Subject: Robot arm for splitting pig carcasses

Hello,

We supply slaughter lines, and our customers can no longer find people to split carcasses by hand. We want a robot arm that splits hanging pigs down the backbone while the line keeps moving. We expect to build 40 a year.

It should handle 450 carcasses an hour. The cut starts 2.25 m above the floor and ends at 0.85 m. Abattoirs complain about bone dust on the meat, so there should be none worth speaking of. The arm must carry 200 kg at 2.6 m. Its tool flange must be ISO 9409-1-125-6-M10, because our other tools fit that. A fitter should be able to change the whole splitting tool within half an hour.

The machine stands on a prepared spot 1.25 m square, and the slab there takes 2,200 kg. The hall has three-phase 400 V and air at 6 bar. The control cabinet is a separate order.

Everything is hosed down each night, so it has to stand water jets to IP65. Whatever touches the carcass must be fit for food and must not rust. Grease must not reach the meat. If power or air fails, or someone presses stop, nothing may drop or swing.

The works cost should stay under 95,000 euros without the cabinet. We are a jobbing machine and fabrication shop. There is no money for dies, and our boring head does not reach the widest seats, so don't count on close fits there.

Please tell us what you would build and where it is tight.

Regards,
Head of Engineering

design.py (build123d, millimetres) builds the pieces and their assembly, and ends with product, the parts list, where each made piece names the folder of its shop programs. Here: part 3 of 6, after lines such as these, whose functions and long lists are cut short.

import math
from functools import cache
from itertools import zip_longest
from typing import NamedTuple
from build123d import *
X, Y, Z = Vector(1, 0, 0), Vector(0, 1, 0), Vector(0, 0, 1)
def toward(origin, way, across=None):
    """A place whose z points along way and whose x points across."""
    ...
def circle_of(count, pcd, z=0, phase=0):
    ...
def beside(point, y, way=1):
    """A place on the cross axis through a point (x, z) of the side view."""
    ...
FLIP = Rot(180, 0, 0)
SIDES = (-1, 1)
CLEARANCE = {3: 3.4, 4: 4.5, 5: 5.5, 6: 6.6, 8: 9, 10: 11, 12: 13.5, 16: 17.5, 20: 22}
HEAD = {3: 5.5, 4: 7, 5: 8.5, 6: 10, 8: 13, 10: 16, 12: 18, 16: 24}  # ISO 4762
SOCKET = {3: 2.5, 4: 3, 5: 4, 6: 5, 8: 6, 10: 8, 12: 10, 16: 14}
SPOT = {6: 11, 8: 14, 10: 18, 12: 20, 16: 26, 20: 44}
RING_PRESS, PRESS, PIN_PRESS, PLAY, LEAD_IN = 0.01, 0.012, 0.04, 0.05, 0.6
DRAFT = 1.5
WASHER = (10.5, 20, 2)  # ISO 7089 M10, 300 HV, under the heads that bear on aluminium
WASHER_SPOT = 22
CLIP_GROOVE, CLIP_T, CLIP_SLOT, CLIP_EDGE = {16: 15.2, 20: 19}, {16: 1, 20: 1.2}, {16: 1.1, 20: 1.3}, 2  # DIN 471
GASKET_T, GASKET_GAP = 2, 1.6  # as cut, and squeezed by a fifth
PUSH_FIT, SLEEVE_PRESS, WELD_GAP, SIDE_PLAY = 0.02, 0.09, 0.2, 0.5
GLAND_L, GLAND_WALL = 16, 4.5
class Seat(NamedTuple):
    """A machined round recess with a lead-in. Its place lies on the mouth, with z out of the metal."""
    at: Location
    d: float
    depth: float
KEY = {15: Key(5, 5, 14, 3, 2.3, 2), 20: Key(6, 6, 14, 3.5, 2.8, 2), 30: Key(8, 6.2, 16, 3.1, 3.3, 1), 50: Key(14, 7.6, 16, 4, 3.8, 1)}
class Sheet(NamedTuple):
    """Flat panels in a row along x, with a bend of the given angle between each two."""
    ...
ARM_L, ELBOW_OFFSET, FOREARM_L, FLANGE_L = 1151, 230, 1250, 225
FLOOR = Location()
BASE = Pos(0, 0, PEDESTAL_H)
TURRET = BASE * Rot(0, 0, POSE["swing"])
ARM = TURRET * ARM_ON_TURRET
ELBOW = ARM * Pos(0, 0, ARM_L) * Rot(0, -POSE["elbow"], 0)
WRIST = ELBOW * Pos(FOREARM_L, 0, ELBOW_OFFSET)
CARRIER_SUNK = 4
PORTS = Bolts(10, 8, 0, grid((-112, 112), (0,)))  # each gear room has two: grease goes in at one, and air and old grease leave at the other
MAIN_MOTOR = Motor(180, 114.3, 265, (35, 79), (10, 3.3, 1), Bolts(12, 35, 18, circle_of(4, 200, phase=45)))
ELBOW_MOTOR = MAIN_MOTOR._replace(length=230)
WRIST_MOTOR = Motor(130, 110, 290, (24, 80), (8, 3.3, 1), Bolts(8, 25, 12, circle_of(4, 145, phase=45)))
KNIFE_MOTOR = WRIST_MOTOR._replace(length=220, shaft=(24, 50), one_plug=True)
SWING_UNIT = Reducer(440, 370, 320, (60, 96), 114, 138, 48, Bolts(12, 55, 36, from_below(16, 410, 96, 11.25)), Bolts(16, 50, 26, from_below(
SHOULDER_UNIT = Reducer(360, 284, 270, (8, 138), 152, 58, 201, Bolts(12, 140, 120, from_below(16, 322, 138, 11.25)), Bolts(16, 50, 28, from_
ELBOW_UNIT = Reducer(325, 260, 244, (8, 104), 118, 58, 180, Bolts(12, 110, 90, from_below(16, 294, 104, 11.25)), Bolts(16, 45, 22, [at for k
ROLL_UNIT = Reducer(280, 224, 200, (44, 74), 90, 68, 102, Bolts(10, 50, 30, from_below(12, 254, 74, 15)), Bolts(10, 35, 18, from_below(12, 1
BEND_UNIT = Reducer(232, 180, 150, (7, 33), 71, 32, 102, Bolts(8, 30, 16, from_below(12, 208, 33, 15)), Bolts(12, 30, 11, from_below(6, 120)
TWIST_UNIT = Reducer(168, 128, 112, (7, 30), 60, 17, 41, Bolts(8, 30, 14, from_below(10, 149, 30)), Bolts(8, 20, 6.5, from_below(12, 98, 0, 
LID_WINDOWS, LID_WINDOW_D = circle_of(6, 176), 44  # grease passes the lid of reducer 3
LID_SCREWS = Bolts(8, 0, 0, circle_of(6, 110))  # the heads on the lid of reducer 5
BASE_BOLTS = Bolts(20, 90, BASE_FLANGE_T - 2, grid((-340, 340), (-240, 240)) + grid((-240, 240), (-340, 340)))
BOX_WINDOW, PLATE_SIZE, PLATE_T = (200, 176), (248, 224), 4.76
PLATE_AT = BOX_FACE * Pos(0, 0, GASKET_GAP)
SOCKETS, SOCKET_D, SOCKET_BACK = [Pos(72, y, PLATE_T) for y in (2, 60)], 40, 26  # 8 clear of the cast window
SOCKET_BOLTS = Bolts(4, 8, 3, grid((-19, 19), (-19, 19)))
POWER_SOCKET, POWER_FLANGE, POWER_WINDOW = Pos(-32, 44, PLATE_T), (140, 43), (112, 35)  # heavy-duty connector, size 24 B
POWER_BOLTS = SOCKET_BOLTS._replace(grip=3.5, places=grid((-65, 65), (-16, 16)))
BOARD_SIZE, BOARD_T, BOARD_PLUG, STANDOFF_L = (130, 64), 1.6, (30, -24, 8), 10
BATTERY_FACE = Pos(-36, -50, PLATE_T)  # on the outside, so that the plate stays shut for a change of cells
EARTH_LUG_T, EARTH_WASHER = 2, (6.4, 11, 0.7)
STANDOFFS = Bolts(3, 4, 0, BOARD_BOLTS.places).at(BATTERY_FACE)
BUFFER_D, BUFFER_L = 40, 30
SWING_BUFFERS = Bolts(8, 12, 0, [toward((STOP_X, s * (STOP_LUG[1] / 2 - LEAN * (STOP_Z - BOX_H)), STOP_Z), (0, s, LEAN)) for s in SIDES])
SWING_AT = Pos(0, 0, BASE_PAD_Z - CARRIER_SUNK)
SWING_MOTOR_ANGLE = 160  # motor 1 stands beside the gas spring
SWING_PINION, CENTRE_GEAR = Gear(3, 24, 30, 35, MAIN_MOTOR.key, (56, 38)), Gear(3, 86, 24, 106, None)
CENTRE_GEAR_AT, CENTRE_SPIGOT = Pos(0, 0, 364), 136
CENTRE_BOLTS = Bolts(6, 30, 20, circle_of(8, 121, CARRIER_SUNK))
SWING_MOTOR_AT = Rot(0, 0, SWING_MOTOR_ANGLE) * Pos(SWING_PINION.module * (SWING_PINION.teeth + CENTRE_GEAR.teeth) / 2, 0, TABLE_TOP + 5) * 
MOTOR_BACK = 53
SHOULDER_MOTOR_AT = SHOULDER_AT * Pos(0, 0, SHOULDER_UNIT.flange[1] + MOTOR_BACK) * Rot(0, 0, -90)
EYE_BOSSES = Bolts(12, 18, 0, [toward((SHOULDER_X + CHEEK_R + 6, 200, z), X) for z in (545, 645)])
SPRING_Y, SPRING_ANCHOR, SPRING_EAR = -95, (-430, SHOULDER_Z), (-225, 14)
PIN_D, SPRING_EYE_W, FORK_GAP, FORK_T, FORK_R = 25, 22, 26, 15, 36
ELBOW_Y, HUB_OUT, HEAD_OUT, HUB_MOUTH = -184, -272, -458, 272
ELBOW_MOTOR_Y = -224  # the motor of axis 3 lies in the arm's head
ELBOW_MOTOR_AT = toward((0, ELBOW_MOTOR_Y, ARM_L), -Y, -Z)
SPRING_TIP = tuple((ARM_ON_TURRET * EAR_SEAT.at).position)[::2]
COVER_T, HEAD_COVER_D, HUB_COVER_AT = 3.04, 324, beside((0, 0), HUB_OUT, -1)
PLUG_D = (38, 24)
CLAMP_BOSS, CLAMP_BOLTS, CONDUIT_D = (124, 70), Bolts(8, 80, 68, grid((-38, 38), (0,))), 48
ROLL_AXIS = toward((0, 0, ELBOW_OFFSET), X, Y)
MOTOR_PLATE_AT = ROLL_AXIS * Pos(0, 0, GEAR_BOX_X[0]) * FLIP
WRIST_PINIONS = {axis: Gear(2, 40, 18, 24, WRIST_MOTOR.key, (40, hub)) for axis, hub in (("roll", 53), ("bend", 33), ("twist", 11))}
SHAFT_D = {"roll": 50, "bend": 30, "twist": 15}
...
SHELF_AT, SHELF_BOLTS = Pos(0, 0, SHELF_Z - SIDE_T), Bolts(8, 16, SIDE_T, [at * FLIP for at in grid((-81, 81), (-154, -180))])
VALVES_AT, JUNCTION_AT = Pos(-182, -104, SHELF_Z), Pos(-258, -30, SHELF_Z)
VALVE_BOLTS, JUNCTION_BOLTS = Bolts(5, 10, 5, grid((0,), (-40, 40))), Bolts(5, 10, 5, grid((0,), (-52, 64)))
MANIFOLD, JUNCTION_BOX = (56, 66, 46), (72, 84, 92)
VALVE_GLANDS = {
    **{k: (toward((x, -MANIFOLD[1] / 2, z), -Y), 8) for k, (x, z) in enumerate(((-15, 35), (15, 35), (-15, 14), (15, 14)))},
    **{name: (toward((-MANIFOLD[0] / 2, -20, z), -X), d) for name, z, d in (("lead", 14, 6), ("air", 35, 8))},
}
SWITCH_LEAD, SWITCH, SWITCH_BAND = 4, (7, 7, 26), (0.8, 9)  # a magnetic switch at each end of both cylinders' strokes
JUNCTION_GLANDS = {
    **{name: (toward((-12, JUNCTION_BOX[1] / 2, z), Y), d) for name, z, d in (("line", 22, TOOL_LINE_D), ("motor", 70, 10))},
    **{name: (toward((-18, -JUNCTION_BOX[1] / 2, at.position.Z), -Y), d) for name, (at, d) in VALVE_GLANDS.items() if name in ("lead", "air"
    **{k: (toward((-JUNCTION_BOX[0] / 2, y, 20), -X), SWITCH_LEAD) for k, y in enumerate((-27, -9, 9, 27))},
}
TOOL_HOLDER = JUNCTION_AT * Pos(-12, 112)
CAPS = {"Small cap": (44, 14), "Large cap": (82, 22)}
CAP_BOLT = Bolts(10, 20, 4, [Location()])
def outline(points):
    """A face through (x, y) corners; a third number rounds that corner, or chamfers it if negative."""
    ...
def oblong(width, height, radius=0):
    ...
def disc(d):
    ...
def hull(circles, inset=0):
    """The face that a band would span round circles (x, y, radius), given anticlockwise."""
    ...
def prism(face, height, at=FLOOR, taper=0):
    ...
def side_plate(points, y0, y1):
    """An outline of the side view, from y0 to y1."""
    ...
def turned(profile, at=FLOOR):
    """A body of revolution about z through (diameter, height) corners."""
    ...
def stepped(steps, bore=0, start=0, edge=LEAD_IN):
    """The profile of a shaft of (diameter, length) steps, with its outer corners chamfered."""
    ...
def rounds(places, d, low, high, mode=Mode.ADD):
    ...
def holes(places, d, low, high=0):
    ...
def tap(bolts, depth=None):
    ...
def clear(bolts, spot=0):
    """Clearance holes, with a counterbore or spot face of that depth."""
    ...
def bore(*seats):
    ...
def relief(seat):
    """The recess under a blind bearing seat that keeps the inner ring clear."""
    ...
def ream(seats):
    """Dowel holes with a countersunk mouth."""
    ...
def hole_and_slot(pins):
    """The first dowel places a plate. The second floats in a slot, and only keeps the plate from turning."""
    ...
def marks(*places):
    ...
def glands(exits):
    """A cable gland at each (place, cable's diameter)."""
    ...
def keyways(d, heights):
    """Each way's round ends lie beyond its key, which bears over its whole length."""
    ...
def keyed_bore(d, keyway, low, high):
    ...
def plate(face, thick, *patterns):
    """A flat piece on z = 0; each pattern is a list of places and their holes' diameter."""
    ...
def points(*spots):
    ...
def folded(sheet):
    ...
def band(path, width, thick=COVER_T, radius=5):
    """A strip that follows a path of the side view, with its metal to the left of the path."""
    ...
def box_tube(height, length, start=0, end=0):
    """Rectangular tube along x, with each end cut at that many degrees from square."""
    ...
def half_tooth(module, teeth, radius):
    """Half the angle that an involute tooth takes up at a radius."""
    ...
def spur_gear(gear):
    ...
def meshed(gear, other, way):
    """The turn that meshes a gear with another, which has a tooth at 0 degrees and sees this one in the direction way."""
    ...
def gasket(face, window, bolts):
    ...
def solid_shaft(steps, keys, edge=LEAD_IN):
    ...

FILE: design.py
def make_cross_shaft():
    return solid_shaft([(SHAFT_D["twist"] + PRESS, CROSS_L["twist"])], CROSS_KEYS["twist"])


def make_axis_shaft():
    return solid_shaft([(SHAFT_D["twist"] + PRESS, AXIS_SHAFT_L)], AXIS_KEYS)


def make_drop_shaft():
    return solid_shaft(DROP_SHAFT, DROP_KEYS)


def make_drop_pinion():
    return spur_gear(DROP_PINION)


def make_flange_gear():
    return spur_gear(TWIST_GEAR)


def hand_skin():
    with BuildPart() as part:
        add(side_plate(GEAR_CASE, *CASE_Y))
        fillet(faces().sort_by(Axis.Y)[0].edges().sort_by(Axis.Z)[1:], 8)
        add(prism(outline(HAND_OUTLINE), HAND_TOP - HAND_UNDER, TWIST_PLATE_AT, DRAFT))
        rounds([beside((0, 0), 0)], RING_D, *RING_Y)
        add(side_plate(RING_FOOT, RING_Y[0] + 4, RING_Y[1]))
        near, far = RING_RAIL_X
        add(prism(outline(RING_HAUNCH), 2 * near, toward((-near, 0, 0), X, Y)))
        add([prism(outline(RING_RAIL), far - near, toward((x, 0, 0), X, Y)) for x in (-far, near)])
        add(turned(SHAFT_BOSS, beside((0, 0), 0)))
        add(turned(CASE_RIB, beside((44, 0), 0)))
    return part.part


def hand_room():
    with BuildPart() as part:
        add(prism(hull(SPUR_ROOM), SPUR_ROOM_Z - HAND_UNDER + 10, Pos(0, 0, HAND_UNDER - 10)))
        add(prism(oblong(90, 66, 20), DROP_SEATS[0].at.position.Z - SPUR_ROOM_Z, Pos(0, DROP_Y, SPUR_ROOM_Z)))
        rounds([DROP_SEATS[0].at], 40, -30, 0)
        add(side_plate(CASE_ROOM, AXIS_SEATS[0].at.position.Y, CASE_Y[1] + 10))
        rounds([beside((0, 0), 0)], BEND_UNIT.pilot - 8, RING_Y[0] - 10, RING_Y[1] + 10)
    return part.part


def make_hand_housing():
    with BuildPart() as part:
        add(hand_skin())
        add(hand_room(), mode=Mode.SUBTRACT)
        split(bisect_by=Plane.XZ.offset(-HAND_FLAT))
        bore(BEND_UNIT.case_seat(BEND_AT)._replace(depth=RING_Y[1] - RING_Y[0] + 1), *AXIS_SEATS, DROP_SEATS[0])
        holes([BOSS_SEAL.at], BOSS_SEAL.d, -BOSS_SEAL.depth)
        holes([DROP_SEATS[1].at], DROP_SEATS[1].d, -DROP_SEATS[1].depth)
        holes([AXIS_SEATS[0].at], 18, -95)
        tap(BEND_UNIT.case_bolts.at(BEND_AT))
        tap(TWIST_PLATE_BOLTS.at(TWIST_PLATE_AT))
        tap(CASE_COVER_BOLTS.at(CASE_COVER_AT))
        ream(TWIST_PLATE_DOWELS.at(TWIST_PLATE_AT).tight())
        tap(HAND_PORTS, 21)
    return part.part


def make_case_cover():
    return plate(outline(CASE_COVER), PLATE_T, (CASE_COVER_BOLTS.places, CLEARANCE[5]))


def make_case_gasket():
    return gasket(outline(CASE_COVER), outline(CASE_ROOM), CASE_COVER_BOLTS)


def make_twist_plate():
    with BuildPart() as part:
        extrude(outline(HAND_OUTLINE), -TWIST_PLATE_T)
        bore(TWIST_UNIT.case_seat(TWIST_AT), DROP_FOOT, relief(DROP_FOOT))
        tap(TWIST_UNIT.case_bolts.at(TWIST_AT), TWIST_PLATE_T)
        clear(TWIST_PLATE_BOLTS)
        holes(TWIST_PLATE_BOLTS.places, WASHER_SPOT, TWIST_PLATE_BOLTS.grip - WASHER[2], TWIST_PLATE_T)
        hole_and_slot(TWIST_PLATE_DOWELS)
        tap(TWIST_DRAIN, TWIST_PLATE_T)
    return part.part


TWIST_ON_FLANGE = Pos(0, 0, FLANGE_T - CARRIER_SUNK)
FLANGE_MARK = TWIST_UNIT.mark(FLANGE_D, FLANGE_T / 2)


def make_tool_flange():
    with BuildPart() as part:
        add(turned(stepped([(FLANGE_D, FLANGE_T)])))
        bore(TWIST_UNIT.carrier_seat(TWIST_ON_FLANGE), PILOT_SEAT)
        holes([FLANGE_SEAL.at], FLANGE_SEAL.d, -FLANGE_SEAL.depth)
        clear(TWIST_UNIT.carrier_bolts.at(TWIST_ON_FLANGE), FLANGE_T)
        tap(TOOL_BOLTS, FLANGE_T)
        holes([FLANGE_DOWEL], FLANGE_DOWEL_D, 0, FLANGE_T)
        marks(FLANGE_MARK)
    return part.part


# ======== Tool frame and beam


def make_adapter():
    with BuildPart() as part:
        add(turned(stepped([(FLANGE_D, ADAPTER_T), (FLANGE_PILOT - PLAY, 6)], 56, -ADAPTER_T)))
        clear(TOOL_BOLTS)
        holes([FLANGE_DOWEL], FLANGE_DOWEL_D, -ADAPTER_T)
    return part.part


def make_mount_plate():
    holes_for = ((TOOL_BOLTS.places, CLEARANCE[10]), ([FLANGE_DOWEL], FLANGE_DOWEL_D + PUSH_FIT), (FRAME_BOLTS.places, FRAME_BOLTS.d), (FRAME_DOWELS.places, FRAME_DOWELS.d + PUSH_FIT))
    return plate(oblong(*MOUNT_PLATE) - disc(FLANGE_PILOT), LINK_T, *holes_for)


def make_frame_top():
    face = outline([(x, y * FRAME_IN) for x, y in zip((*FRAME_X, *FRAME_X[::-1]), (-1, -1, 1, 1))])
    return plate(face - disc(FRAME_WINDOW), LINK_T, (FRAME_BOLTS.places, CLEARANCE[FRAME_BOLTS.d]), (FRAME_DOWELS.places, FRAME_DOWELS.d))


def frame_sheet(side):
    """A side of the frame, from its front to the ear at its rear; z points outward."""
    panels = [[(-x, *rest) for x, *rest in FRAME_SIDE], WING, WING_EAR]
    return Sheet(SIDE_T, WING_R, [[(p[0], side * p[1], *p[2:]) for p in panel] for panel in panels], [WING_ANGLE, -WING_ANGLE])


def frame_place(side):
    return toward((0, side * FRAME_IN, 0), Y * side, -X)


def frame_bores(side):
    axle_seat = BUSH_FLANGE if side > 0 else AXLE_D
    return [Seat(Pos(-x, side * z, y - FRAME_IN), d, SIDE_T) for (x, z), y, d in ((KNIFE_PIVOT, FRAME_Y, axle_seat), (GUIDE_PIVOT, WING_Y, BUSH_D))]


def frame_side(side):
    with BuildPart() as part:
        add(folded(frame_sheet(side)))
        for at, d, depth in frame_bores(side):
            holes([at], d, -depth - 1, 1)
    return part.part


def make_near_side():
    return frame_side(-1)


def make_far_side():
    return frame_side(1)


def make_front_wall():
    for_gearbox = (GEARBOX_BOLTS.places, CLEARANCE[GEARBOX_BOLTS.d]), (GEARBOX_DOWELS.places, GEARBOX_DOWELS.d)
    return plate(outline(FRONT_WALL), THICK_T, (BEAM_BOLTS.places, BEAM_BOLTS.d), *for_gearbox, (points(HOSE_WAY), HOSE_WAY[2]))


def make_rear_wall():
    low, high = REAR_WALL_Z
    face = outline([(-FRAME_IN, low), (FRAME_IN, low), (FRAME_IN, high), (-FRAME_IN, high)]) - Pos(0, CRANK_AXIS[1]) * oblong(MOTOR_WINDOW, MOTOR_WINDOW, 12)
    return plate(face, REAR_WALL_T, (points(*REAR_WAYS), REAR_WAY_D), (SHELF_BOLTS.places, SHELF_BOLTS.d))


def make_wing_web():
    """It follows the inside of both wings; the guide's cylinder passes through its window."""
    half, rise = math.tan(math.radians(WING_ANGLE / 2)), WING_Y - FRAME_Y
    first = WING_X - (WING_R + SIDE_T) * half
    side = [(FRAME_X[0], FRAME_IN), (first, FRAME_IN, WING_R + SIDE_T), (first - rise / math.tan(math.radians(WING_ANGLE)), FRAME_IN + rise, WING_R), (WEB_X, FRAME_IN + rise)]
    return plate(outline([(x, s * y, *radius) for s in SIDES for x, y, *radius in side[::s]]), WALL_T, (points(WEB_WINDOW), WEB_WINDOW[2]))


def shelf_tappings():
    return VALVE_BOLTS.at(SHELF_AT.inverse() * VALVES_AT), JUNCTION_BOLTS.at(SHELF_AT.inverse() * JUNCTION_AT), HOLDER_BOLTS.at(SHELF_AT.inverse() * TOOL_HOLDER)


def make_shelf():
    with BuildPart() as part:
        add(folded(SHELF))
        extrude(outline(SHELF_NOTCH), 2 * SHELF_TAB, both=True, mode=Mode.SUBTRACT)
        clear(SHELF_BOLTS.at(SHELF_AT.inverse() * REAR_WALL_AT))
        for bolts in shelf_tappings():
            tap(bolts, SIDE_T)
    return part.part


def lug(height):
    head = [(s * LUG_R, height + LUG_R, LUG_R - 1) for s in (1, -1)]
    return plate(outline([(-LUG_FOOT / 2, 0), (LUG_FOOT / 2, 0), *head]), SIDE_T, ([Pos(0, height)], PIVOT_D))


@cache
def make_lug():
    return lug(LUG_H)


@cache
def make_short_lug():
    return lug(SHORT_LUG_H)


def make_beam_flange():
    window = Pos(0, BEAM_Z) * oblong(BEAM_W - 2 * WALL_T - 4, BEAM_H - 2 * WALL_T - 4, 8)
    return plate(outline(BEAM_FLANGE) - window, THICK_T, (BEAM_BOLTS.places, CLEARANCE[12]))


def make_beam_root():
    with BuildPart() as part:
        add(box_tube(BEAM_H, BEAM_KINK - BEAM_X, end=-BEAM_RISE / 2))
        holes([BEAM_DRAIN.at], BEAM_DRAIN.d, -BEAM_DRAIN.depth)
        add(prism(oblong(*HAND_HOLE), -WALL_T, HAND_HOLE_AT), mode=Mode.SUBTRACT)
    return part.part


def beam_bores():
    return [Seat(BEAM_AT.inverse() * beside(point, BEAM_W / 2), d, BEAM_W) for point, d in ((NOSE_PIVOT, BUSH_D), (NOSE_RAM[0], PIVOT_D))]


def make_beam():
    with BuildPart() as part:
        add(box_tube(BEAM_H, BEAM_L, start=BEAM_RISE / 2))
        for at, d, depth in beam_bores():
            holes([at], d, -depth)
        length, width, radius = BEAM_SLOT
        add(prism(oblong(2 * length, width, radius), WALL_T, Pos(BEAM_L, 0, BEAM_H / 2 - WALL_T)), mode=Mode.SUBTRACT)
    return part.part

@cache
def make_nose_crank():
    return plate(outline(NOSE_CRANK), SIDE_T, (points(NOSE_PIVOT), AXLE_D), (points(NOSE_RAM[1]), PIVOT_D))


@cache
def make_nose_side():
    return plate(outline(NOSE_SIDE), WALL_T, (points(NOSE_PIVOT, ROCKER_PIVOT), AXLE_D), (points(ROCKER_STOP), PIVOT_D), (points(NOSE_RAM[1]), PIN_WAY_D))


def make_nose_top():
    return folded(band(NOSE_TOP, 2 * NOSE_Y))


def make_nose_floor():
    return folded(band(NOSE_FLOOR, 2 * NOSE_Y))


def make_rocker():
    short = math.degrees(SLOT_PLAY / STOP_R)
    with BuildSketch() as face:
        add(outline(ROCKER))
        SlotArc(Edge.make_circle(STOP_R, Plane(ROCKER_PIVOT), 90 + short, 90 + ROCKER_SWING - short), PIVOT_D + 2 * SLOT_PLAY, mode=Mode.SUBTRACT)
    axles, hook = points(*(at for at, _ in ROLLERS.values())), points(tuple((COIL_AT * HOOK_AT).position)[::2])
    return plate(face.sketch, THICK_T, (points(ROCKER_PIVOT), HUB_D + WELD_GAP), (axles, AXLE_D), (hook, HOOK_HOLE))


def coil_path():
    """From the hook in the rocker, along a leg and round a left-handed coil to the leg on the stop pin."""
    tip, knee = (HOOK_AT.position + Z * z for z in (-COIL_HOOK[0], COIL_HOOK[1]))
    with BuildLine() as path:
        Line(tip, knee)
        hook = TangentArc(knee, knee + (Z - Y) * HOOK_R, tangent=Z)
        leg = Line(hook @ 1, hook @ 1 - Y * COIL_LEGS[0])
        coil = Helix(COIL_PITCH, COIL_TURNS * COIL_PITCH, COIL_R, (0, 0, (leg @ 1).Z), lefthand=True)
        Line(coil @ 1, coil @ 1 - Y * COIL_LEGS[1])
    return path.wire()


def make_rocker_spring():
    path = coil_path()
    with BuildPart() as part:
        with BuildSketch(Plane(path @ 0, z_dir=path % 0)):
            Circle(COIL_WIRE / 2)
        sweep(path=path)
    return part.part


def make_rocker_hub():
    with BuildPart() as part:
        add(turned(stepped([(HUB_D, BEAM_W)], BUSH_D)))
    return part.part


@cache
def make_lever_hub():
    outside = [(LEVER_HUB_D, 0, -LEAD_IN), (LEVER_HUB_D, LEVER_HUB_TAPER[0]), (LEVER_HUB_END, LEVER_HUB_TAPER[1]), (LEVER_HUB_END, LEVER_HUB_L, -LEAD_IN)]
    with BuildPart() as part:
        add(turned([*outside, (BUSH_D, LEVER_HUB_L, -LEAD_IN), (BUSH_D, 0, -LEAD_IN)]))
    return part.part


def axle(steps):
    """An axle about its middle, tapped at both ends for its caps."""
    half = sum(length for _, length in steps) / 2
    with BuildPart() as part:
        add(turned(stepped(steps, start=-half)))
        tap(CAP_BOLT.at(Pos(0, 0, half), Pos(0, 0, -half) * FLIP))
    return part.part


@cache
def make_nose_axle():
    return axle([(AXLE_D - PLAY, 2 * (NOSE_Y + WALL_T))])


def make_knife_axle():
    return axle(KNIFE_AXLE)


def make_guide_axle():
    return axle([(AXLE_D - PLAY, 2 * (LINK_Y + LINK_T))])


@cache
def make_roller_axle():
    return axle([(AXLE_D + PIN_PRESS, ROLLER_AXLE_L)])


def make_guide_bar():
    return axle([(GUIDE_BAR_D, 2 * (LINK_Y + LINK_T))])


def cap(d, thick):
    with BuildPart() as part:
        add(turned([(0, 0), (d, 0, -LEAD_IN), (d, thick, -2), (0, thick)]))
        clear(CAP_BOLT, thick)
    return part.part


@cache
def make_small_cap():
    return cap(*CAPS["Small cap"])


@cache
def make_large_cap():
    return cap(*CAPS["Large cap"])


def roller(d, pockets=()):
    """Half of a V roller: its cone rides beside the spine."""
    hole, dish = AXLE_D + 0.3, ROLLER_W - ROLLER_DISH
    with BuildPart() as part:
        add(turned([(hole, 0, -LEAD_IN), (56, 0), (d, 42), (d, ROLLER_W, -4), (0.72 * d, ROLLER_W), (0.64 * d, dish), (hole, dish)]))
        for at, size, depth in pockets:
            holes([at], size, -depth)
    return part.part


@cache
def make_spine_roller():
    return roller(ROLLERS["Spine roller"][1])


@cache
def make_nose_roller():
    return roller(ROLLERS["Nose roller"][1], ROLLER_POCKETS)


# ======== Knives and their drive


@cache
def make_eccentric():
    with BuildPart() as part:
        add(turned(stepped([(ECCENTRIC_D + 6.5, ECCENTRIC_L - B6208[2]), (ECCENTRIC_D + PRESS, B6208[2])])))
        add(Pos(-ECCENTRIC_E, 0) * crank_end(0, ECCENTRIC_L), mode=Mode.SUBTRACT)
    return part.part


def crank_end(play, length):
    """The keyed end of the knife gearbox's shaft."""
    reach = CRANK_SHAFT_D / 2 + CRANK_KEYWAY[1] - 4 * play
    with BuildPart() as part:
        rounds([FLOOR], CRANK_SHAFT_D - play, 0, length)
        add(prism(oblong(reach, CRANK_KEYWAY[0] - play), length, Pos(reach / 2, 0)))
    return part.part


@cache
def make_connecting_rod():
    groove_at, groove_d, groove_w = ROD_GROOVE
    with BuildPart() as part:
        add(plate(hull(ROD_OUTLINE) - hull(ROD_WINDOW), ROD_T, ([FLOOR], ROD_SHOULDER[0]), ([Pos(0, ROD_L)], BUSH_D)))
        bore(ROD_SEAT)
        holes([groove_at], groove_d, 0, groove_w)
    return part.part


def lever_blank():
    return plate(outline(LEVER), LEVER_T, *[(points(at), d) for at, d in LEVER_HOLES], (KNIFE_BOLTS.places, CLEARANCE[8]), (KNIFE_PINS, KNIFE_PIN[0]))


@cache
def make_knife_lever():
    with BuildPart() as part:
        add(lever_blank())
        for (x, y), d in LEVER_HOLES:
            bevel = [(0, 0), (d + 2 * WELD_BEVEL, 0), (d, WELD_BEVEL), (0, WELD_BEVEL)]
            add([turned(bevel, at) for at in (Pos(x, y), Pos(x, y, LEVER_T) * FLIP)], mode=Mode.SUBTRACT)
        with Locations(*[(SEAT_X, KNIFE_PIVOT[1], z) for z in (0, LEVER_T)]):
            Box(200, 200, 2 * SEAT_DEPTH, align=(Align.MIN, Align.CENTER, Align.CENTER), mode=Mode.SUBTRACT)
    return part.part


@cache
def make_rod_pin():
    shank, journal = ROD_Y - BUSH_LIP - END_PLAY - LEVER_Y, ROD_T + 2 * (BUSH_LIP + END_PLAY)
    with BuildPart() as part:
        add(turned(stepped([(ROD_PIN_D, shank), (AXLE_D - PLAY, journal)])))
        tap(CAP_BOLT.at(Pos(0, 0, shank + journal)))
    return part.part


def knife_blank(side):
    with BuildPart() as part:
        add(plate(outline(KNIFE), KNIFE_T, (points(KNIFE_EYE), KNIFE_EYE[2])))
        if side > 0:
            mirror(about=Plane.XZ, mode=Mode.REPLACE)
    return part.part


def in_tang(places, side):
    """The middles of a blade's holes, which stand square to the taper of its tang."""
    return [Pos(at.position.X, -side * at.position.Y, KNIFE_T / 2) * Rot(0, -TOE_IN, 0) for at in places]


def knife(side):
    """A blade with its flat face on z = 0, and the broad bevel and the tang's taper on the other."""
    run = 40
    with BuildPart() as part:
        add(knife_blank(-1))
        add(prism(oblong(200, 200), run, Pos(LEVER_NOSE, KNIFE_PIVOT[1], KNIFE_T) * Rot(0, -TOE_IN, 0)), mode=Mode.SUBTRACT)
        for places, d in ((KNIFE_BOLTS.places, KNIFE_BOLTS.d), (KNIFE_PINS, KNIFE_PIN[0] + PUSH_FIT)):
            holes(in_tang(places, -1), d, -KNIFE_T, KNIFE_T)
        for height, angle in KNIFE_BEVELS:
            slope = math.tan(math.radians(angle))
            wedge = outline([(-1, height - slope), (run, height + run * slope), (run, run), (-1, run)])
            for start, end in zip(KNIFE_EDGE, KNIFE_EDGE[1:]):
                way = (Vector(end) - Vector(start)).normalized()
                before = 0 if start == KNIFE_EDGE[0] else run
                add(prism(wedge, math.dist(start, end) + before + run, toward(Vector(start) - way * before, way, Z.cross(way))), mode=Mode.SUBTRACT)
        if side > 0:
            mirror(about=Plane.XZ, mode=Mode.REPLACE)
    return part.part


def make_near_knife():
    return knife(-1)


def make_far_knife():
    return knife(1)


# ======== Guide arm


@cache
def make_link():
    return plate(hull(LINK), LINK_T, (points(GUIDE_PIVOT), AXLE_D), (points(GUIDE_BAR), GUIDE_BAR_D + WELD_GAP), (points(DRUM_AXIS), BUSH_D))


@cache
def make_guide_side():
    return plate(outline(GUIDE_SIDE), WALL_T, (points(GUIDE_BAR), GUIDE_BAR_D + WELD_GAP))


def guide_top_sheet():
    return band(GUIDE_TOP, 2 * (GUIDE_Y - WALL_T), SIDE_T, WING_R)


def make_guide_top():
    return folded(guide_top_sheet())


def make_guide_floor():
    return folded(band(GUIDE_FLOOR, 2 * (GUIDE_Y - WALL_T)))


def make_guide_flange():
    return plate(oblong(*GUIDE_FLANGE, 6), LINK_T, (GUIDE_BOLTS.places, GUIDE_BOLTS.d))


def make_stem_flange():
    return plate(oblong(*GUIDE_FLANGE, 6), LINK_T, (GUIDE_BOLTS.places, CLEARANCE[10]))


def shoe_bolts():
    return SHOE_BOLTS._replace(places=[beside(tuple(at.position), s * BEAM_W / 2, s) for s in SIDES for at in SHOE_BOLTS.places])


def make_stem():
    with BuildPart() as part:
        add(box_tube(STEM_H, STEM_L, start=-STEM_DROP))
        holes(stem_bores(), STEM_BOSS_HOLE, -BEAM_W)
    return part.part


def make_stem_cap():
    return plate(oblong(BEAM_W - WALL_T, STEM_H - WALL_T, TUBE_R - WALL_T / 2), COVER_T)


def stem_bores():
    return shoe_bolts().at(STEM_AT.inverse()).places[:2]


@cache
def make_stem_boss():
    return axle([(STEM_BOSS_D, BEAM_W)])


@cache
def make_shoe():
    x, z, high, wide = SHOE_SLOT
    return plate(outline(SHOE) - Pos(x, z) * oblong(wide, high, wide / 2 - 0.5), LINK_T, ([*SHOE_BOLTS.places, SHOE_EYE], CLEARANCE[10]))


@cache
def make_rear_roller():
    with BuildPart() as part:
        add(turned(stepped([(AXLE_D - PLAY, STUB_L), (DRUM_D, DRUM_W)], edge=1)))
        inner, outer, depth = DRUM_ROOM
        add(prism(disc(outer) - disc(inner), depth, Pos(0, 0, STUB_L)), mode=Mode.SUBTRACT)
        tap(CAP_BOLT.at(FLIP))
    return part.part


# ======== Bought parts


def hexagon(flats):
    return outline([(flats / math.sqrt(3) * math.cos(k * math.pi / 3), flats / math.sqrt(3) * math.sin(k * math.pi / 3)) for k in range(6)])


@cache
def make_cap_screw(d, length):
    with BuildPart() as part:
        add(turned([(0, -length), (d, -length), (d, 0), (HEAD[d], 0), (HEAD[d], d, -d / 10), (0, d)]))
        add(prism(hexagon(SOCKET[d]), d, Pos(0, 0, 0.45 * d)), mode=Mode.SUBTRACT)
    return part.part


def screws(frame, bolts):
    return [frame * at * Pos(0, 0, bolts.grip) * make_cap_screw(bolts.d, bolts.length) for at in bolts.places]


@cache
def make_hex_bolt():
    with BuildPart() as part:
        extrude(hexagon(30), 12.5)
        rounds([FLOOR], BASE_BOLTS.d, -BASE_BOLTS.length, 0)
    return part.part


@cache
def make_nut():
    with BuildPart() as part:
        extrude(hexagon(30), 18)
        add(turned([(0, 18), (28.2, 18), (28.2, 24, 2), (0, 24)]))
        holes([FLOOR], BASE_BOLTS.d, 0, 24)
    return part.part


@cache
def make_ring(inner, outer, width):
    """A washer, dowel, needle bearing or ring of a ball bearing."""
    with BuildPart() as part:
        add(turned(stepped([(outer, width)], inner, edge=0 if inner else 1)))
    return part.part


def make_inner_ring(d, outer, width):
    return make_ring(d, d + 0.32 * (outer - d), width)


@cache
def make_outer_ring(d, outer, width, over=RING_PRESS):
    """With the seals, which stand back from the faces."""
    lip, land, back = d + 0.32 * (outer - d) + 0.1, d + 0.7 * (outer - d), 0.3
    side = [(lip, back), (land, back), (land, 0), (outer + over, 0)]
    with BuildPart() as part:
        add(turned([*side, *((size, width - z) for size, z in side[::-1])]))
    return part.part


@cache
def make_lip_seal(d, outer, width):
    with BuildPart() as part:
        add(turned([(outer, 0), (outer, width), (d + 2, width), (d, 1.5), (d + 3, 1), (d + 4, width - 2), (outer - 3, width - 2), (outer - 3, 0)]))
    return part.part


O_RING_CORD, O_RING_GROOVE = 3, (4, 2.4)


def o_ring_place(unit):
    return Pos(0, 0, unit.flange[1] + 7)


def make_o_ring(unit):
    with BuildPart() as part:
        Torus(unit.pilot / 2 - O_RING_GROOVE[1] + O_RING_CORD / 2, O_RING_CORD / 2)
    return part.part


@cache
def make_bush(length):
    with BuildPart() as part:
        add(turned(stepped([(BUSH_D + PIN_PRESS, length - BUSH_LIP), (BUSH_FLANGE, BUSH_LIP)], AXLE_D + 0.04, BUSH_LIP - length, 0)))
    return part.part


def make_disc_spring():
    """Pressed down from its free height to the fitted one."""
    inner, outer, thick = DISC_SPRING
    with BuildPart() as part:
        add(turned([(outer, 0), (outer, thick), (inner, DISC_FITTED), (inner, DISC_FITTED - thick)]))
    return part.part


def make_grommet(d, length, way):
    """A lipped rubber bush that lines a cable's hole of diameter d; the hole squeezes its sealing bead by an eighth to a fifth."""
    with BuildPart() as part:
        add(turned(stepped([(d, length / 2), (d + min(d - way, 14) / 4, 1), (d, length / 2 - 1), (d + 5, BUSH_LIP)], way, -length, 0)))
    return part.part


@cache
def make_pivot_pin(half):
    """A pin about its middle, with a circlip's groove at half to each side."""
    end = [(CLIP_GROOVE[PIVOT_D], CLIP_SLOT[PIVOT_D]), (PIVOT_D - PLAY, CLIP_EDGE)]
    with BuildPart() as part:
        add(turned(stepped([*end[::-1], (PIVOT_D - PLAY, 2 * half), *end], start=-half - CLIP_SLOT[PIVOT_D] - CLIP_EDGE)))
    return part.part


@cache
def make_circlip(d):
    groove = CLIP_GROOVE[d] / 2
    with BuildPart() as part:
        with BuildSketch():
            with Locations((0, 0.4)):
                Circle(groove + 1.8)
            Rectangle(10, groove + 3.7, align=(Align.CENTER, Align.MAX))
            Circle(groove + 3.7, mode=Mode.INTERSECT)
            Circle(groove, mode=Mode.SUBTRACT)
            Rectangle(3.3, d, align=(Align.CENTER, Align.MAX), mode=Mode.SUBTRACT)
            with Locations((-3.3, -groove - 1.4), (3.3, -groove - 1.4)):
                Circle(0.85, mode=Mode.SUBTRACT)
        extrude(amount=CLIP_T[d])
    return part.part


@cache
def make_bore_circlip():
    groove = ROD_GROOVE[1] / 2
    with BuildPart() as part:
        with BuildSketch():
            Circle(groove)
            with Locations((0, -1.5)):
                Circle(groove - 5.5, mode=Mode.SUBTRACT)
            with PolarLocations(groove - 6, 2, 252, 72):
                Circle(4)
                Circle(1.5, mode=Mode.SUBTRACT)
            Rectangle(16, groove + 1, align=(Align.CENTER, Align.MAX), mode=Mode.SUBTRACT)
        extrude(amount=ROD_CLIP_T)
    return part.part


@cache
def make_set_screw(d, length):
    with BuildPart() as part:
        add(turned([(0, -length), (d, -length, -LEAD_IN), (d, 0), (0, 0)]))
        add(prism(hexagon(d / 2), d / 2, Pos(0, 0, -d / 2)), mode=Mode.SUBTRACT)
    return part.part


def make_earth_lug():
    with BuildPart() as part:
        extrude(hull([(0, 0, 5.5), (12, 0, 3)]), EARTH_LUG_T)
        rounds([toward((11.5, 0, 3.5), X)], 6.8, 0, 9)
        holes([FLOOR], 6.4, 0, EARTH_LUG_T)
    return part.part


@cache
def make_key(d):
    with BuildPart() as part:
        extrude(oblong(KEY[d].length, KEY[d].width), KEY[d].height)
    return part.part


@cache
def make_plug():
    with BuildPart() as part:
        add(turned(stepped([(PORTS.d, PORTS.length + 2)], start=-PORTS.length)))
        add(prism(hexagon(5), 5, Pos(0, 0, -2)), mode=Mode.SUBTRACT)
    return part.part


@cache
def make_buffer():
    with BuildPart() as part:
        add(turned([(0, -SWING_BUFFERS.length), (8, -SWING_BUFFERS.length), (8, 0), (BUFFER_D, 0), (BUFFER_D, BUFFER_L, 5), (0, BUFFER_L)]))
    return part.part


@cache
def make_eye_bolt():
    with BuildPart() as part:
        add(turned(stepped([(EYE_BOSSES.d, EYE_BOSSES.length), (30, 10)], start=-EYE_BOSSES.length)))
        with Locations(toward((0, 0, 29), X, Y)):
            Torus(21, 6)
    return part.part


@cache
def make_standoff():
    with BuildPart() as part:
        extrude(hexagon(5.5), STANDOFF_L)
        rounds([FLOOR], 3, -STANDOFFS.length, 0)
        holes([FLOOR], 3, STANDOFF_L - 7, STANDOFF_L)
    return part.part


@cache
def make_clamp_pillar():
    with BuildPart() as part:
        extrude(hexagon(PILLAR_FLATS), PILLAR_L)
        rounds([FLOOR], PILLARS.d, -PILLARS.length, 0)
        tap(PILLAR_BOLTS)
    return part.part


@cache
def make_socket():
    with BuildPart() as part:
        extrude(oblong(48, 48, 4), SOCKET_BOLTS.grip)
        rounds([FLOOR], SOCKET_D, -SOCKET_BACK, 28)
        holes([FLOOR], SOCKET_D - 6, 12, 28)
        glands([(SOCKET_GLAND, TOOL_LINE_D)])
        clear(SOCKET_BOLTS)
    return part.part


SOCKET_GLAND = Pos(0, 0, -SOCKET_BACK) * FLIP


def make_power_socket():
    """Six contact modules in a frame, with a locking lever at each end and a potted back."""
    length, width = (side - 1 for side in POWER_WINDOW)
    with BuildPart() as part:
        extrude(oblong(*POWER_FLANGE, 4), POWER_BOLTS.grip)
        add(prism(oblong(length, width, 3), SOCKET_BACK + 28, Pos(0, 0, -SOCKET_BACK)))
        add([prism(oblong(10, 20, 2), 16, Pos(s * length / 2, 0, 18)) for s in SIDES])
        add([prism(oblong(14, width - 6), 16, Pos(16 * (k - 2.5), 0, 12)) for k in range(6)], mode=Mode.SUBTRACT)
        rounds([SOCKET_GLAND], width - 1, 0, GLAND_L)
        clear(POWER_BOLTS)
    return part.part


@cache
def make_conduit_clamp():
    with BuildPart() as part:
        add(side_plate([(-50, 0), (50, 0), (50, CLAMP_BOLTS.grip, 4), (-50, CLAMP_BOLTS.grip, 4)], -20, 20))
        holes([beside((0, CLAMP_BOLTS.grip / 2), 20)], CONDUIT_D + 2, -40)
        clear(CLAMP_BOLTS)
    return part.part


def carrier_profile(unit, gap=0):
    """The carrier, with the collar by which its bearings hold it in the case."""
    d, low, high = unit.carrier - PLAY + 2 * gap, 14 - gap, unit.length - 14 + gap
    return [(0, 0), (d, 0, -LEAD_IN), (d, low), (d + 5, low), (d + 5, high), (d - 12, high), (d - 12, unit.length), (0, unit.length)]


def make_reducer_case(unit):
    (low, high), pilot = unit.flange, unit.pilot - PLAY
    front = [(pilot, low - 8)] if low > 8 else []
    with BuildPart() as part:
        add(turned(stepped([*front, (unit.d, high - low), (pilot, unit.length - high)], start=min(low, 8), edge=1)))
        add(turned(carrier_profile(unit, PLAY)), mode=Mode.SUBTRACT)
        width, depth = O_RING_GROOVE
        add(o_ring_place(unit) * Pos(0, 0, -width / 2) * make_ring(unit.pilot - 2 * depth, unit.pilot + 1, width), mode=Mode.SUBTRACT)
        clear(unit.case_bolts, max(high - low - unit.case_bolts.grip, 0))
        if unit.port_angles:
            tap(unit.ports, (unit.d - unit.carrier) / 2)
        if unit is not SWING_UNIT:
            marks(unit.mark())
    return part.part


def make_reducer_carrier(unit):
    with BuildPart() as part:
        add(turned(carrier_profile(unit)))
        holes([FLOOR], unit.bore, 0, unit.length)
        holes([FLOOR], unit.bore + 8, 34 - PLAY, 40 + PLAY)
        holes([FLOOR], unit.carrier, unit.length - REDUCER_COVER_T - 1, unit.length)
        if unit is ROLL_UNIT:
            holes([FLOOR], CARTRIDGE_FLANGE[0] + 6, 0, 12)
        tap(unit.carrier_bolts)
    return part.part


REDUCER_COVER_T = 3


def make_reducer_cover(unit, shaft):
    """The lid in a reducer's case round its input shaft."""
    with BuildPart() as part:
        add(make_ring(shaft + 2 * PLAY, carrier_profile(unit, PLAY)[-2][0], REDUCER_COVER_T))
        if unit is ELBOW_UNIT:
            holes(LID_WINDOWS, LID_WINDOW_D, 0, REDUCER_COVER_T)
        if unit is BEND_UNIT:
            add([at * Pos(0, 0, REDUCER_COVER_T) * make_cap_screw(LID_SCREWS.d, REDUCER_COVER_T) for at in LID_SCREWS.places])
    return part.part


def reducer_input(unit, steps, start, bore=0):
    """A reducer's input shaft, with the sun gear that meshes inside the carrier drawn as a collar."""
    with BuildPart() as part:
        add(turned(stepped(steps, start=start)))
        rounds([FLOOR], unit.bore + 8 - 2 * PLAY, 34, 40)
        if bore:
            holes([FLOOR], bore, start, start + sum(length for _, length in steps))
    return part.part


SWING_INPUT_TOP = SWING_AT.inverse() * CENTRE_GEAR_AT


def make_swing_input():
    with BuildPart() as part:
        add(reducer_input(SWING_UNIT, [(CENTRE_SPIGOT - PLAY, SWING_INPUT_TOP.position.Z + CARRIER_SUNK - 20)], 20, CENTRE_GEAR.bore))
        tap(CENTRE_BOLTS.at(SWING_INPUT_TOP))
    return part.part


def make_shoulder_input():
    top = SHOULDER_UNIT.flange[1] + MOTOR_BACK - SHAFT_COLLAR
    with BuildPart() as part:
        add(reducer_input(SHOULDER_UNIT, [(36, top - 110), (SHOULDER_UNIT.bore - 2, 80)], 30))
        keyed_bore(MAIN_MOTOR.shaft[0], MAIN_MOTOR.key, top - 72, top)
    return part.part


def make_elbow_input():
    start = ELBOW_MOTOR_Y - ELBOW_Y + SHAFT_COLLAR
    with BuildPart() as part:
        add(reducer_input(ELBOW_UNIT, [(ELBOW_UNIT.bore - 2, 80), (36, ELBOW_UNIT.length - start - 80)], start))
        keyed_bore(ELBOW_MOTOR.shaft[0], ELBOW_MOTOR.key, start, start + 72)
    return part.part


def make_roll_input():
    end = FOREARM_L + ROLL_AT.position.X - SHAFT_X["roll"][1]
    with BuildPart() as part:
        add(reducer_input(ROLL_UNIT, [(ROLL_UNIT.bore - 2, ROLL_UNIT.length - 18)], 20, 40))
        keyed_bore(SHAFT_D["roll"], KEY[SHAFT_D["roll"]].way, end, ROLL_UNIT.length + 2)
    return part.part


BEND_INPUT_KEY = PULLEY_Y["bend"] - PULLEY_W / 2 - BEND_AT.position.Y

TWIST_INPUT_KEY = TWIST_GEAR_Z - TWIST_GEAR.width / 2 - (TWIST_PLATE_AT * TWIST_AT).position.Z


def make_bend_input():
    start = BEND_INPUT_KEY - PULLEY_W / 2
    with BuildPart() as part:
        add(reducer_input(BEND_UNIT, [(SHAFT_D["bend"] + PRESS, PULLEY_W), (38, -start - PULLEY_W - 1), (SHAFT_D["bend"], BEND_UNIT.length + 1)], start, 17))
        keyways(SHAFT_D["bend"], [BEND_INPUT_KEY])
    return part.part


def make_twist_input():
    d, gear = TWIST_GEAR.bore, TWIST_INPUT_KEY - TWIST_GEAR.width / 2
    steps = [(TWIST_UNIT.bore - 2, gear - 24), (d + 6, 4), (d + PRESS, TWIST_GEAR.width), (CLIP_GROOVE[d], CLIP_SLOT[d]), (d - PLAY, CLIP_EDGE + 1)]
    with BuildPart() as part:
        add(reducer_input(TWIST_UNIT, steps, 20))
        keyways(d, [TWIST_INPUT_KEY])
    return part.part


def rotor_profile(motor, gap=0):
    """Front journal, magnet core, rear journal, brake disc and encoder disc."""
    size, journal = motor.square, motor.shaft[0] + 6
    steps = [(journal, SHAFT_COLLAR + 24 - gap), (size / 2, motor.length - 150 + 2 * gap), (journal, 30 - 2 * gap), (0.6 * size, 8 + 2 * gap), (16, 50 - 2 * gap), (50, 3 + 2 * gap)]
    return stepped([(d + 2 * gap, length) for d, length in steps], start=-SHAFT_COLLAR, edge=0)


def motor_plugs(motor):
    """The mouths of the power and brake socket and of the encoder socket; a motor with one plug has only the second, for all three."""
    return [toward((motor.square / 2 + 26, 0, motor.length - 96), X), toward((motor.square / 3 + 22, 0, motor.length - 32), X)][motor.one_plug :]


def motor_case(motor):
    size, body = motor.square, motor.length - 66
    corner = (size - 6) - (motor.bolts.places[0].position.length - SPOT[motor.bolts.d] / 2 - 2) * math.sqrt(2)
    with BuildPart() as part:
        extrude(oblong(size, size, size / 12), motor.bolts.grip)
        extrude(outline([(x * (size / 2 - 3), y * (size / 2 - 3), -corner) for x, y in ((-1, -1), (1, -1), (1, 1), (-1, 1))]), body)
        add(turned(stepped([(motor.pilot - PLAY, 6)], start=-5)))
        add(turned([(0, body), (0.7 * size, body), (0.66 * size, motor.length, 8), (0, motor.length)]))
        for at, d in zip(motor_plugs(motor), PLUG_D[motor.one_plug :]):
            rounds([at], d, -32, 0)
        add(turned(rotor_profile(motor, PLAY)), mode=Mode.SUBTRACT)
        clear(motor.bolts)
    return part.part


def motor_rotor(motor):
    (d, length), (width, depth, _) = motor.shaft, motor.key
    with BuildPart() as part:
        add(turned(rotor_profile(motor)))
        add(turned(stepped([(d - PUSH_FIT, length)], start=-length)))
        add(prism(oblong(length - 20, width, width / 2 - 0.1), d / 2 + depth - 0.3, toward((0, 0, -length / 2 - 6), X, Z)))
    return part.part


@cache
def make_main_motor():
    return motor_case(MAIN_MOTOR)


@cache
def make_main_rotor():
    return motor_rotor(MAIN_MOTOR)


def make_elbow_motor():
    return motor_case(ELBOW_MOTOR)


def make_elbow_rotor():
    return motor_rotor(ELBOW_MOTOR)


@cache
def make_wrist_motor():
    return motor_case(WRIST_MOTOR)


@cache
def make_wrist_rotor():
    return motor_rotor(WRIST_MOTOR)


@cache
def make_bevel_gear(size):
    """A mitre gear with its apex at the origin and a tooth toward x."""
    module, teeth, face, hole, front, back = size
    pitch, slope = module * teeth / 2, math.sqrt(0.5)
    cone, virtual = pitch / slope, teeth / slope
    small = 1 - face / cone

    def heel(rise, ratio=1):
        return 2 * (pitch + rise * slope) * ratio, (pitch - rise * slope) * ratio

    toe = heel(-1.6 * module, small)
    blank = [(0, front), (toe[0] - 2, front), toe, heel(module, small), heel(module), heel(-2 * module), (hole + 14, heel(-2 * module)[1]), (hole + 14, back), (0, back)]
    rises = [rise * module for rise in (-1.25, -0.5, 0, 0.5, 1.3)]
    flank = [(math.pi / virtual - half_tooth(module, virtual, cone + rise), cone + rise) for rise in rises]
    gap = [(r * math.cos(a) - cone, s * r * math.sin(a)) for s in SIDES for a, r in flank[::s]]
    ends = [Wire.make_polygon([Vector(pitch + rise * slope, y, pitch - rise * slope) * ratio for rise, y in gap]) for ratio in (small - 0.03, 1.05)]
    with BuildPart() as part:
        add(turned(blank))
        add([Rot(0, 0, 360 * (k + 0.5) / teeth) * Solid.make_loft(ends, True) for k in range(teeth)], mode=Mode.SUBTRACT)
        keyed_bore(hole, KEY[hole].way, 0, back)
    return part.part


@cache
def make_pulley(hole, flanged):
    """The driving pulley guides the belt; the belt slips on and off over the plain one."""
    with BuildPart() as part:
        rounds([FLOOR], 2 * PULLEY_R, 0, PULLEY_W)
        holes(circle_of(PULLEY_TEETH, 2 * PULLEY_R - 1), 3.2, 0, PULLEY_W)
        if flanged:
            rounds([FLOOR, Pos(0, 0, PULLEY_W - 1)], 2 * PULLEY_R + 7, 0, 1)
        keyed_bore(hole, KEY[hole].way, 0, PULLEY_W)
    return part.part


@cache
def make_belt():  # its teeth are left off
    wheels = [(CROSS_X, 0, PULLEY_R), (0, 0, PULLEY_R)]
    return plate(hull(wheels, -BELT_BACK) - hull(wheels), BELT_W)


def eye(d, hole, width, reach):
    """A pivot eye across y at the origin, with its neck along z."""
    with BuildPart() as part:
        add(side_plate([(-d / 2, reach), (-d / 2, -d / 2, d / 2 - 0.5), (d / 2, -d / 2, d / 2 - 0.5), (d / 2, reach)], -width / 2, width / 2))
        holes([beside((0, 0), width / 2)], hole, -width)
    return part.part


class Ram(NamedTuple):
    """A gas spring or air cylinder between two eyes: barrel (outside, bore, from, to), rod, eye (outside, hole, width), stroke, how far out it is drawn, its ends, and the flat neck of the rod's eye."""

    barrel: tuple
    rod: float
    eye: tuple
    stroke: float
    out: float
    ends: tuple
    neck: float

    @property
    def floor(self):
        return self.barrel[3] - 2 * PISTON_L - self.stroke

    def tilt(self, pivot):
        """The angle through which its whole stroke turns a lever about pivot."""
        a, b = (math.dist(pivot, end) for end in self.ends)
        shut = math.dist(*self.ends) - self.out
        low, high = (math.acos((a * a + b * b - span * span) / (2 * a * b)) for span in (shut, shut + self.stroke))
        return math.degrees(high - low)

    def switches(self, *angles):
        """The places of its two switches, over the piston at the ends of the stroke."""
        return [Rot(0, 0, angle) * Pos(0, 0, self.floor + PISTON_L / 2 + out) for angle, out in zip(angles, (0, self.stroke))]


PISTON_L = 20
# The gas spring has stroke left while the arm squeezes its front buffer to half its length
GAS_SPRING = Ram((80, 50, 42, 361), 25, (60, PIN_D, SPRING_EYE_W), 270, 29, (SPRING_ANCHOR, SPRING_TIP), 38)
GUIDE_CYLINDER = Ram((86, 80, 28, 116), 25, (32, PIVOT_D + PLAY, EYE_W), 25, 0, GUIDE_RAM, 29)
NOSE_CYLINDER = GUIDE_CYLINDER._replace(barrel=(86, 80, 22, 151), stroke=75, ends=NOSE_RAM, neck=60)
NOSE_SWITCHES, GUIDE_SWITCHES = NOSE_CYLINDER.switches(200, 215), GUIDE_CYLINDER.switches(35, 55)


def make_barrel(ram):
    outer, inner, start, end = ram.barrel
    with BuildPart() as part:
        add(eye(*ram.eye, start + 1))
        add(turned(stepped([(outer, end - start)], start=start, edge=3)))
        holes([FLOOR], inner, ram.floor, end - PISTON_L)
        holes([FLOOR], ram.rod + 2 * PLAY, end - PISTON_L, end)
    return part.part


def make_piston_rod(ram):
    span, neck, piston = math.dist(*ram.ends), ram.neck, ram.floor + ram.out
    with BuildPart() as part:
        add(turned(stepped([(ram.barrel[1] - 2 * PLAY, PISTON_L), (ram.rod, span - piston - PISTON_L - neck + 1)], start=piston, edge=0)))
        add(Pos(0, 0, span) * FLIP * eye(*ram.eye, neck))
    return part.part


@cache
def make_cylinder_switch():
    """A magnetic switch on a band round the barrel."""
    d, (thick, width), (high, wide, length) = GUIDE_CYLINDER.barrel[0], SWITCH_BAND, SWITCH
    with BuildPart() as part:
        rounds([FLOOR], d + 2 * thick, -width / 2, width / 2)
        add(prism(oblong(high, wide, 1), length, Pos((d + high) / 2, 0, -length / 2)))
        holes([FLOOR], d, -width / 2, width / 2)
    return part.part


def make_knife_motor():
    return motor_case(KNIFE_MOTOR)


def make_knife_rotor():
    return motor_rotor(KNIFE_MOTOR)


def gearbox_input_profile(gap=0):
    """The hollow pinion shaft from the crown wheel to the motor's collar, with its bearings drawn as a collar."""
    start = KNIFE_MOTOR_AT.position.X + CROWN_WHEEL[0] / 2 + 0.5
    return stepped([(36 + 2 * gap, 14 - gap), (44 + 2 * gap, 16 + 2 * gap), (36 + 2 * gap, -start - 30 - SHAFT_COLLAR)], start=start, edge=0)


def gearbox_tappings():
    return GEARBOX_BOLTS.at(CRANK_AT.inverse() * FRONT_WALL_AT), KNIFE_MOTOR.bolts.at(KNIFE_MOTOR_AT)


def make_knife_gearbox():
    """A right-angle gearbox about its output shaft, which lies along y."""
    (wheel_d, wheel_w), size = CROWN_WHEEL, KNIFE_MOTOR.square
    with BuildPart() as part:
        add(prism(oblong(2 * (FRAME_X[1] - CRANK_AXIS[0]), GEARBOX_H, 4), GEARBOX_W, beside((0, 0), -GEARBOX_W / 2)))
        add(prism(oblong(size, size, size / 12), -GEARBOX_FLANGE_T, KNIFE_MOTOR_AT))
        rounds([KNIFE_MOTOR_AT], GEARBOX_W - 2, -2 * GEARBOX_FLANGE_T, 0)
        holes([beside((0, 0), 0)], 26, -GEARBOX_W / 2, GEARBOX_W / 2)
        holes([beside((0, 0), 0)], wheel_d + 2, -wheel_w / 2, wheel_w / 2)
        add(turned(gearbox_input_profile(PLAY), KNIFE_MOTOR_AT), mode=Mode.SUBTRACT)
        holes([KNIFE_MOTOR_AT], 40, -SHAFT_COLLAR - 1)
        bore(KNIFE_MOTOR.seat(KNIFE_MOTOR_AT))
        ream(GEARBOX_DOWELS.at(CRANK_AT.inverse() * FRONT_WALL_AT).tight())
        for bolts in gearbox_tappings():
            tap(bolts)
    return part.part


def make_gearbox_input():
    with BuildPart() as part:
        add(turned(gearbox_input_profile()))
        keyed_bore(KNIFE_MOTOR.shaft[0], KNIFE_MOTOR.key, -KNIFE_MOTOR.shaft[1] - 1, 0)
    return part.part


def make_crank_shaft():
    wheel = CROWN_WHEEL[1] - 2 * PLAY
    journal = (26 - 2 * PLAY, ECCENTRIC_Y - wheel / 2)
    with BuildPart() as part:
        add(turned(stepped([journal, (CROWN_WHEEL[0], wheel), journal], start=-ECCENTRIC_Y, edge=0), beside((0, 0), 0)))
        add([toward((0, s * ECCENTRIC_Y, 0), Y * s, X * s) * crank_end(PLAY, ECCENTRIC_L - END_PLAY) for s in SIDES])
        tap(ECCENTRIC_BOLTS)
    return part.part


def make_valve_block():
    """Two working valves and the dump valve on a manifold, with its push-in fittings and its plug."""
    with BuildPart() as part:
        extrude(oblong(MANIFOLD[0], 96, 4), VALVE_BOLTS.grip)
        extrude(oblong(*MANIFOLD[:2], 3), MANIFOLD[2])
        for y in (-21, 0, 21):
            add(prism(oblong(52, 18, 2), 72, Pos(0, y)))
            add(prism(oblong(28, 16, 5), 92, Pos(0, y)))
        glands(VALVE_GLANDS.values())
        clear(VALVE_BOLTS)
    return part.part


def make_junction_box():
    with BuildPart() as part:
        extrude(oblong(*JUNCTION_BOX[:2], 6), JUNCTION_BOX[2])
        fillet(faces().sort_by(Axis.Z)[-1].edges(), 5)
        extrude(Pos(0, 6) * oblong(40, 132, 6), JUNCTION_BOLTS.grip)
        rounds([Pos(14, 0)], 32, 90, 126)
        glands(JUNCTION_GLANDS.values())
        clear(JUNCTION_BOLTS)
    return part.part


def branch_box(size, exits, bolts):
    with BuildPart() as part:
        extrude(oblong(*size[:2], 6), size[2])
        fillet(faces().sort_by(Axis.Z)[-1].edges(), 5)
        extrude(oblong(40, 2 * bolts.places[1].position.Y + 18, 6), bolts.grip)
        glands(exits.values())
        clear(bolts)
    return part.part


def make_harness_box():
    return branch_box(TURRET_BOX, TURRET_GLANDS, HARNESS_BOLTS)


def make_elbow_box():
    return branch_box(ELBOW_BOX, ELBOW_GLANDS, ELBOW_BOX_BOLTS)


@cache
def make_line_holder():
    with BuildPart() as part:
        extrude(oblong(*HOLDER, 4), HOLDER_BOLTS.grip)
        holes([beside((0, HOLDER_BOLTS.grip / 2), HOLDER[1] / 2)], TOOL_LINE_D, -HOLDER[1])
        clear(HOLDER_BOLTS)
    return part.part


def make_idler_plug():
    with BuildPart() as part:
        add(turned(stepped([(IDLER_PORT_D, IDLER_PLUG_L), (IDLER_PORT_D + 5, 4)], start=-IDLER_PLUG_L)))
        add(prism(hexagon(8), 6, Pos(0, 0, -2)), mode=Mode.SUBTRACT)
    return part.part


@cache
def make_boss_o_ring():
    with BuildPart() as part:
        Torus((BOSS_SEAL.d - O_RING_CORD) / 2, O_RING_CORD / 2)
    return part.part


@cache
def make_pull_dowel(d, length):
    """A dowel with a thread in its outer end, by which it is drawn."""
    with BuildPart() as part:
        add(make_ring(0, d + PRESS, length))
        holes([FLOOR], 6, 0, 10)
    return part.part


def dowels(frame, pins):
    return [frame * at * Pos(0, 0, -pins.sunk) * make_ring(0, pins.d, pins.length) for at in pins.places]


def washers(frame, bolts):
    return [frame * at * Pos(0, 0, bolts.grip - WASHER[2]) * make_ring(*WASHER) for at in bolts.places]


# ======== Where the copies stand

SWING_ROTOR = TURRET * Pos(SWING_MOTOR_AT.position) * Rot(0, 0, meshed(SWING_PINION, CENTRE_GEAR, SWING_MOTOR_ANGLE))
MAIN_MOTORS = [TURRET * SWING_MOTOR_AT, TURRET * SHOULDER_MOTOR_AT * Rot(0, 0, -90), ARM * ELBOW_MOTOR_AT]
MAIN_ROTORS = [SWING_ROTOR, MAIN_MOTORS[1] * Rot(0, 0, 180), MAIN_MOTORS[2] * Rot(0, 0, 90)]
MOTOR_PLATE = ELBOW * MOTOR_PLATE_AT
WRIST_ROTORS = {axis: MOTOR_PLATE * Pos(at.position) * Rot(0, 0, 180 + meshed(WRIST_PINIONS[axis], SHAFT_GEARS[axis], -MOTOR_ANGLE[axis] - 180)) for axis, at in WRIST_MOTORS.items()}
PINIONS = {axis: WRIST_ROTORS[axis] * Pos(0, 0, -SHAFT_COLLAR - gear.hub[1] - gear.width) for axis, gear in WRIST_PINIONS.items()}
SWING_PINION_AT = SWING_ROTOR * Pos(0, 0, -SHAFT_COLLAR - SWING_PINION.hub[1] - SWING_PINION.width)
IDLERS = [WRIST * at * Pos(0, 0, IDLER_RISE[axis]) for axis, at in IDLER_POSTS.items()]
BATTERY_HOOD = BASE * PLATE_AT * BATTERY_FACE * Pos(0, 0, GASKET_GAP)
SHAFTS = {axis: ELBOW * ROLL_AXIS * Pos(0, 0, rear) * Rot(0, 0, 180) for axis, (rear, _) in SHAFT_X.items()}
GEARS = {axis: at * Pos(0, 0, GEAR_X[axis] - SHAFT_X[axis][0]) for axis, at in SHAFTS.items()}
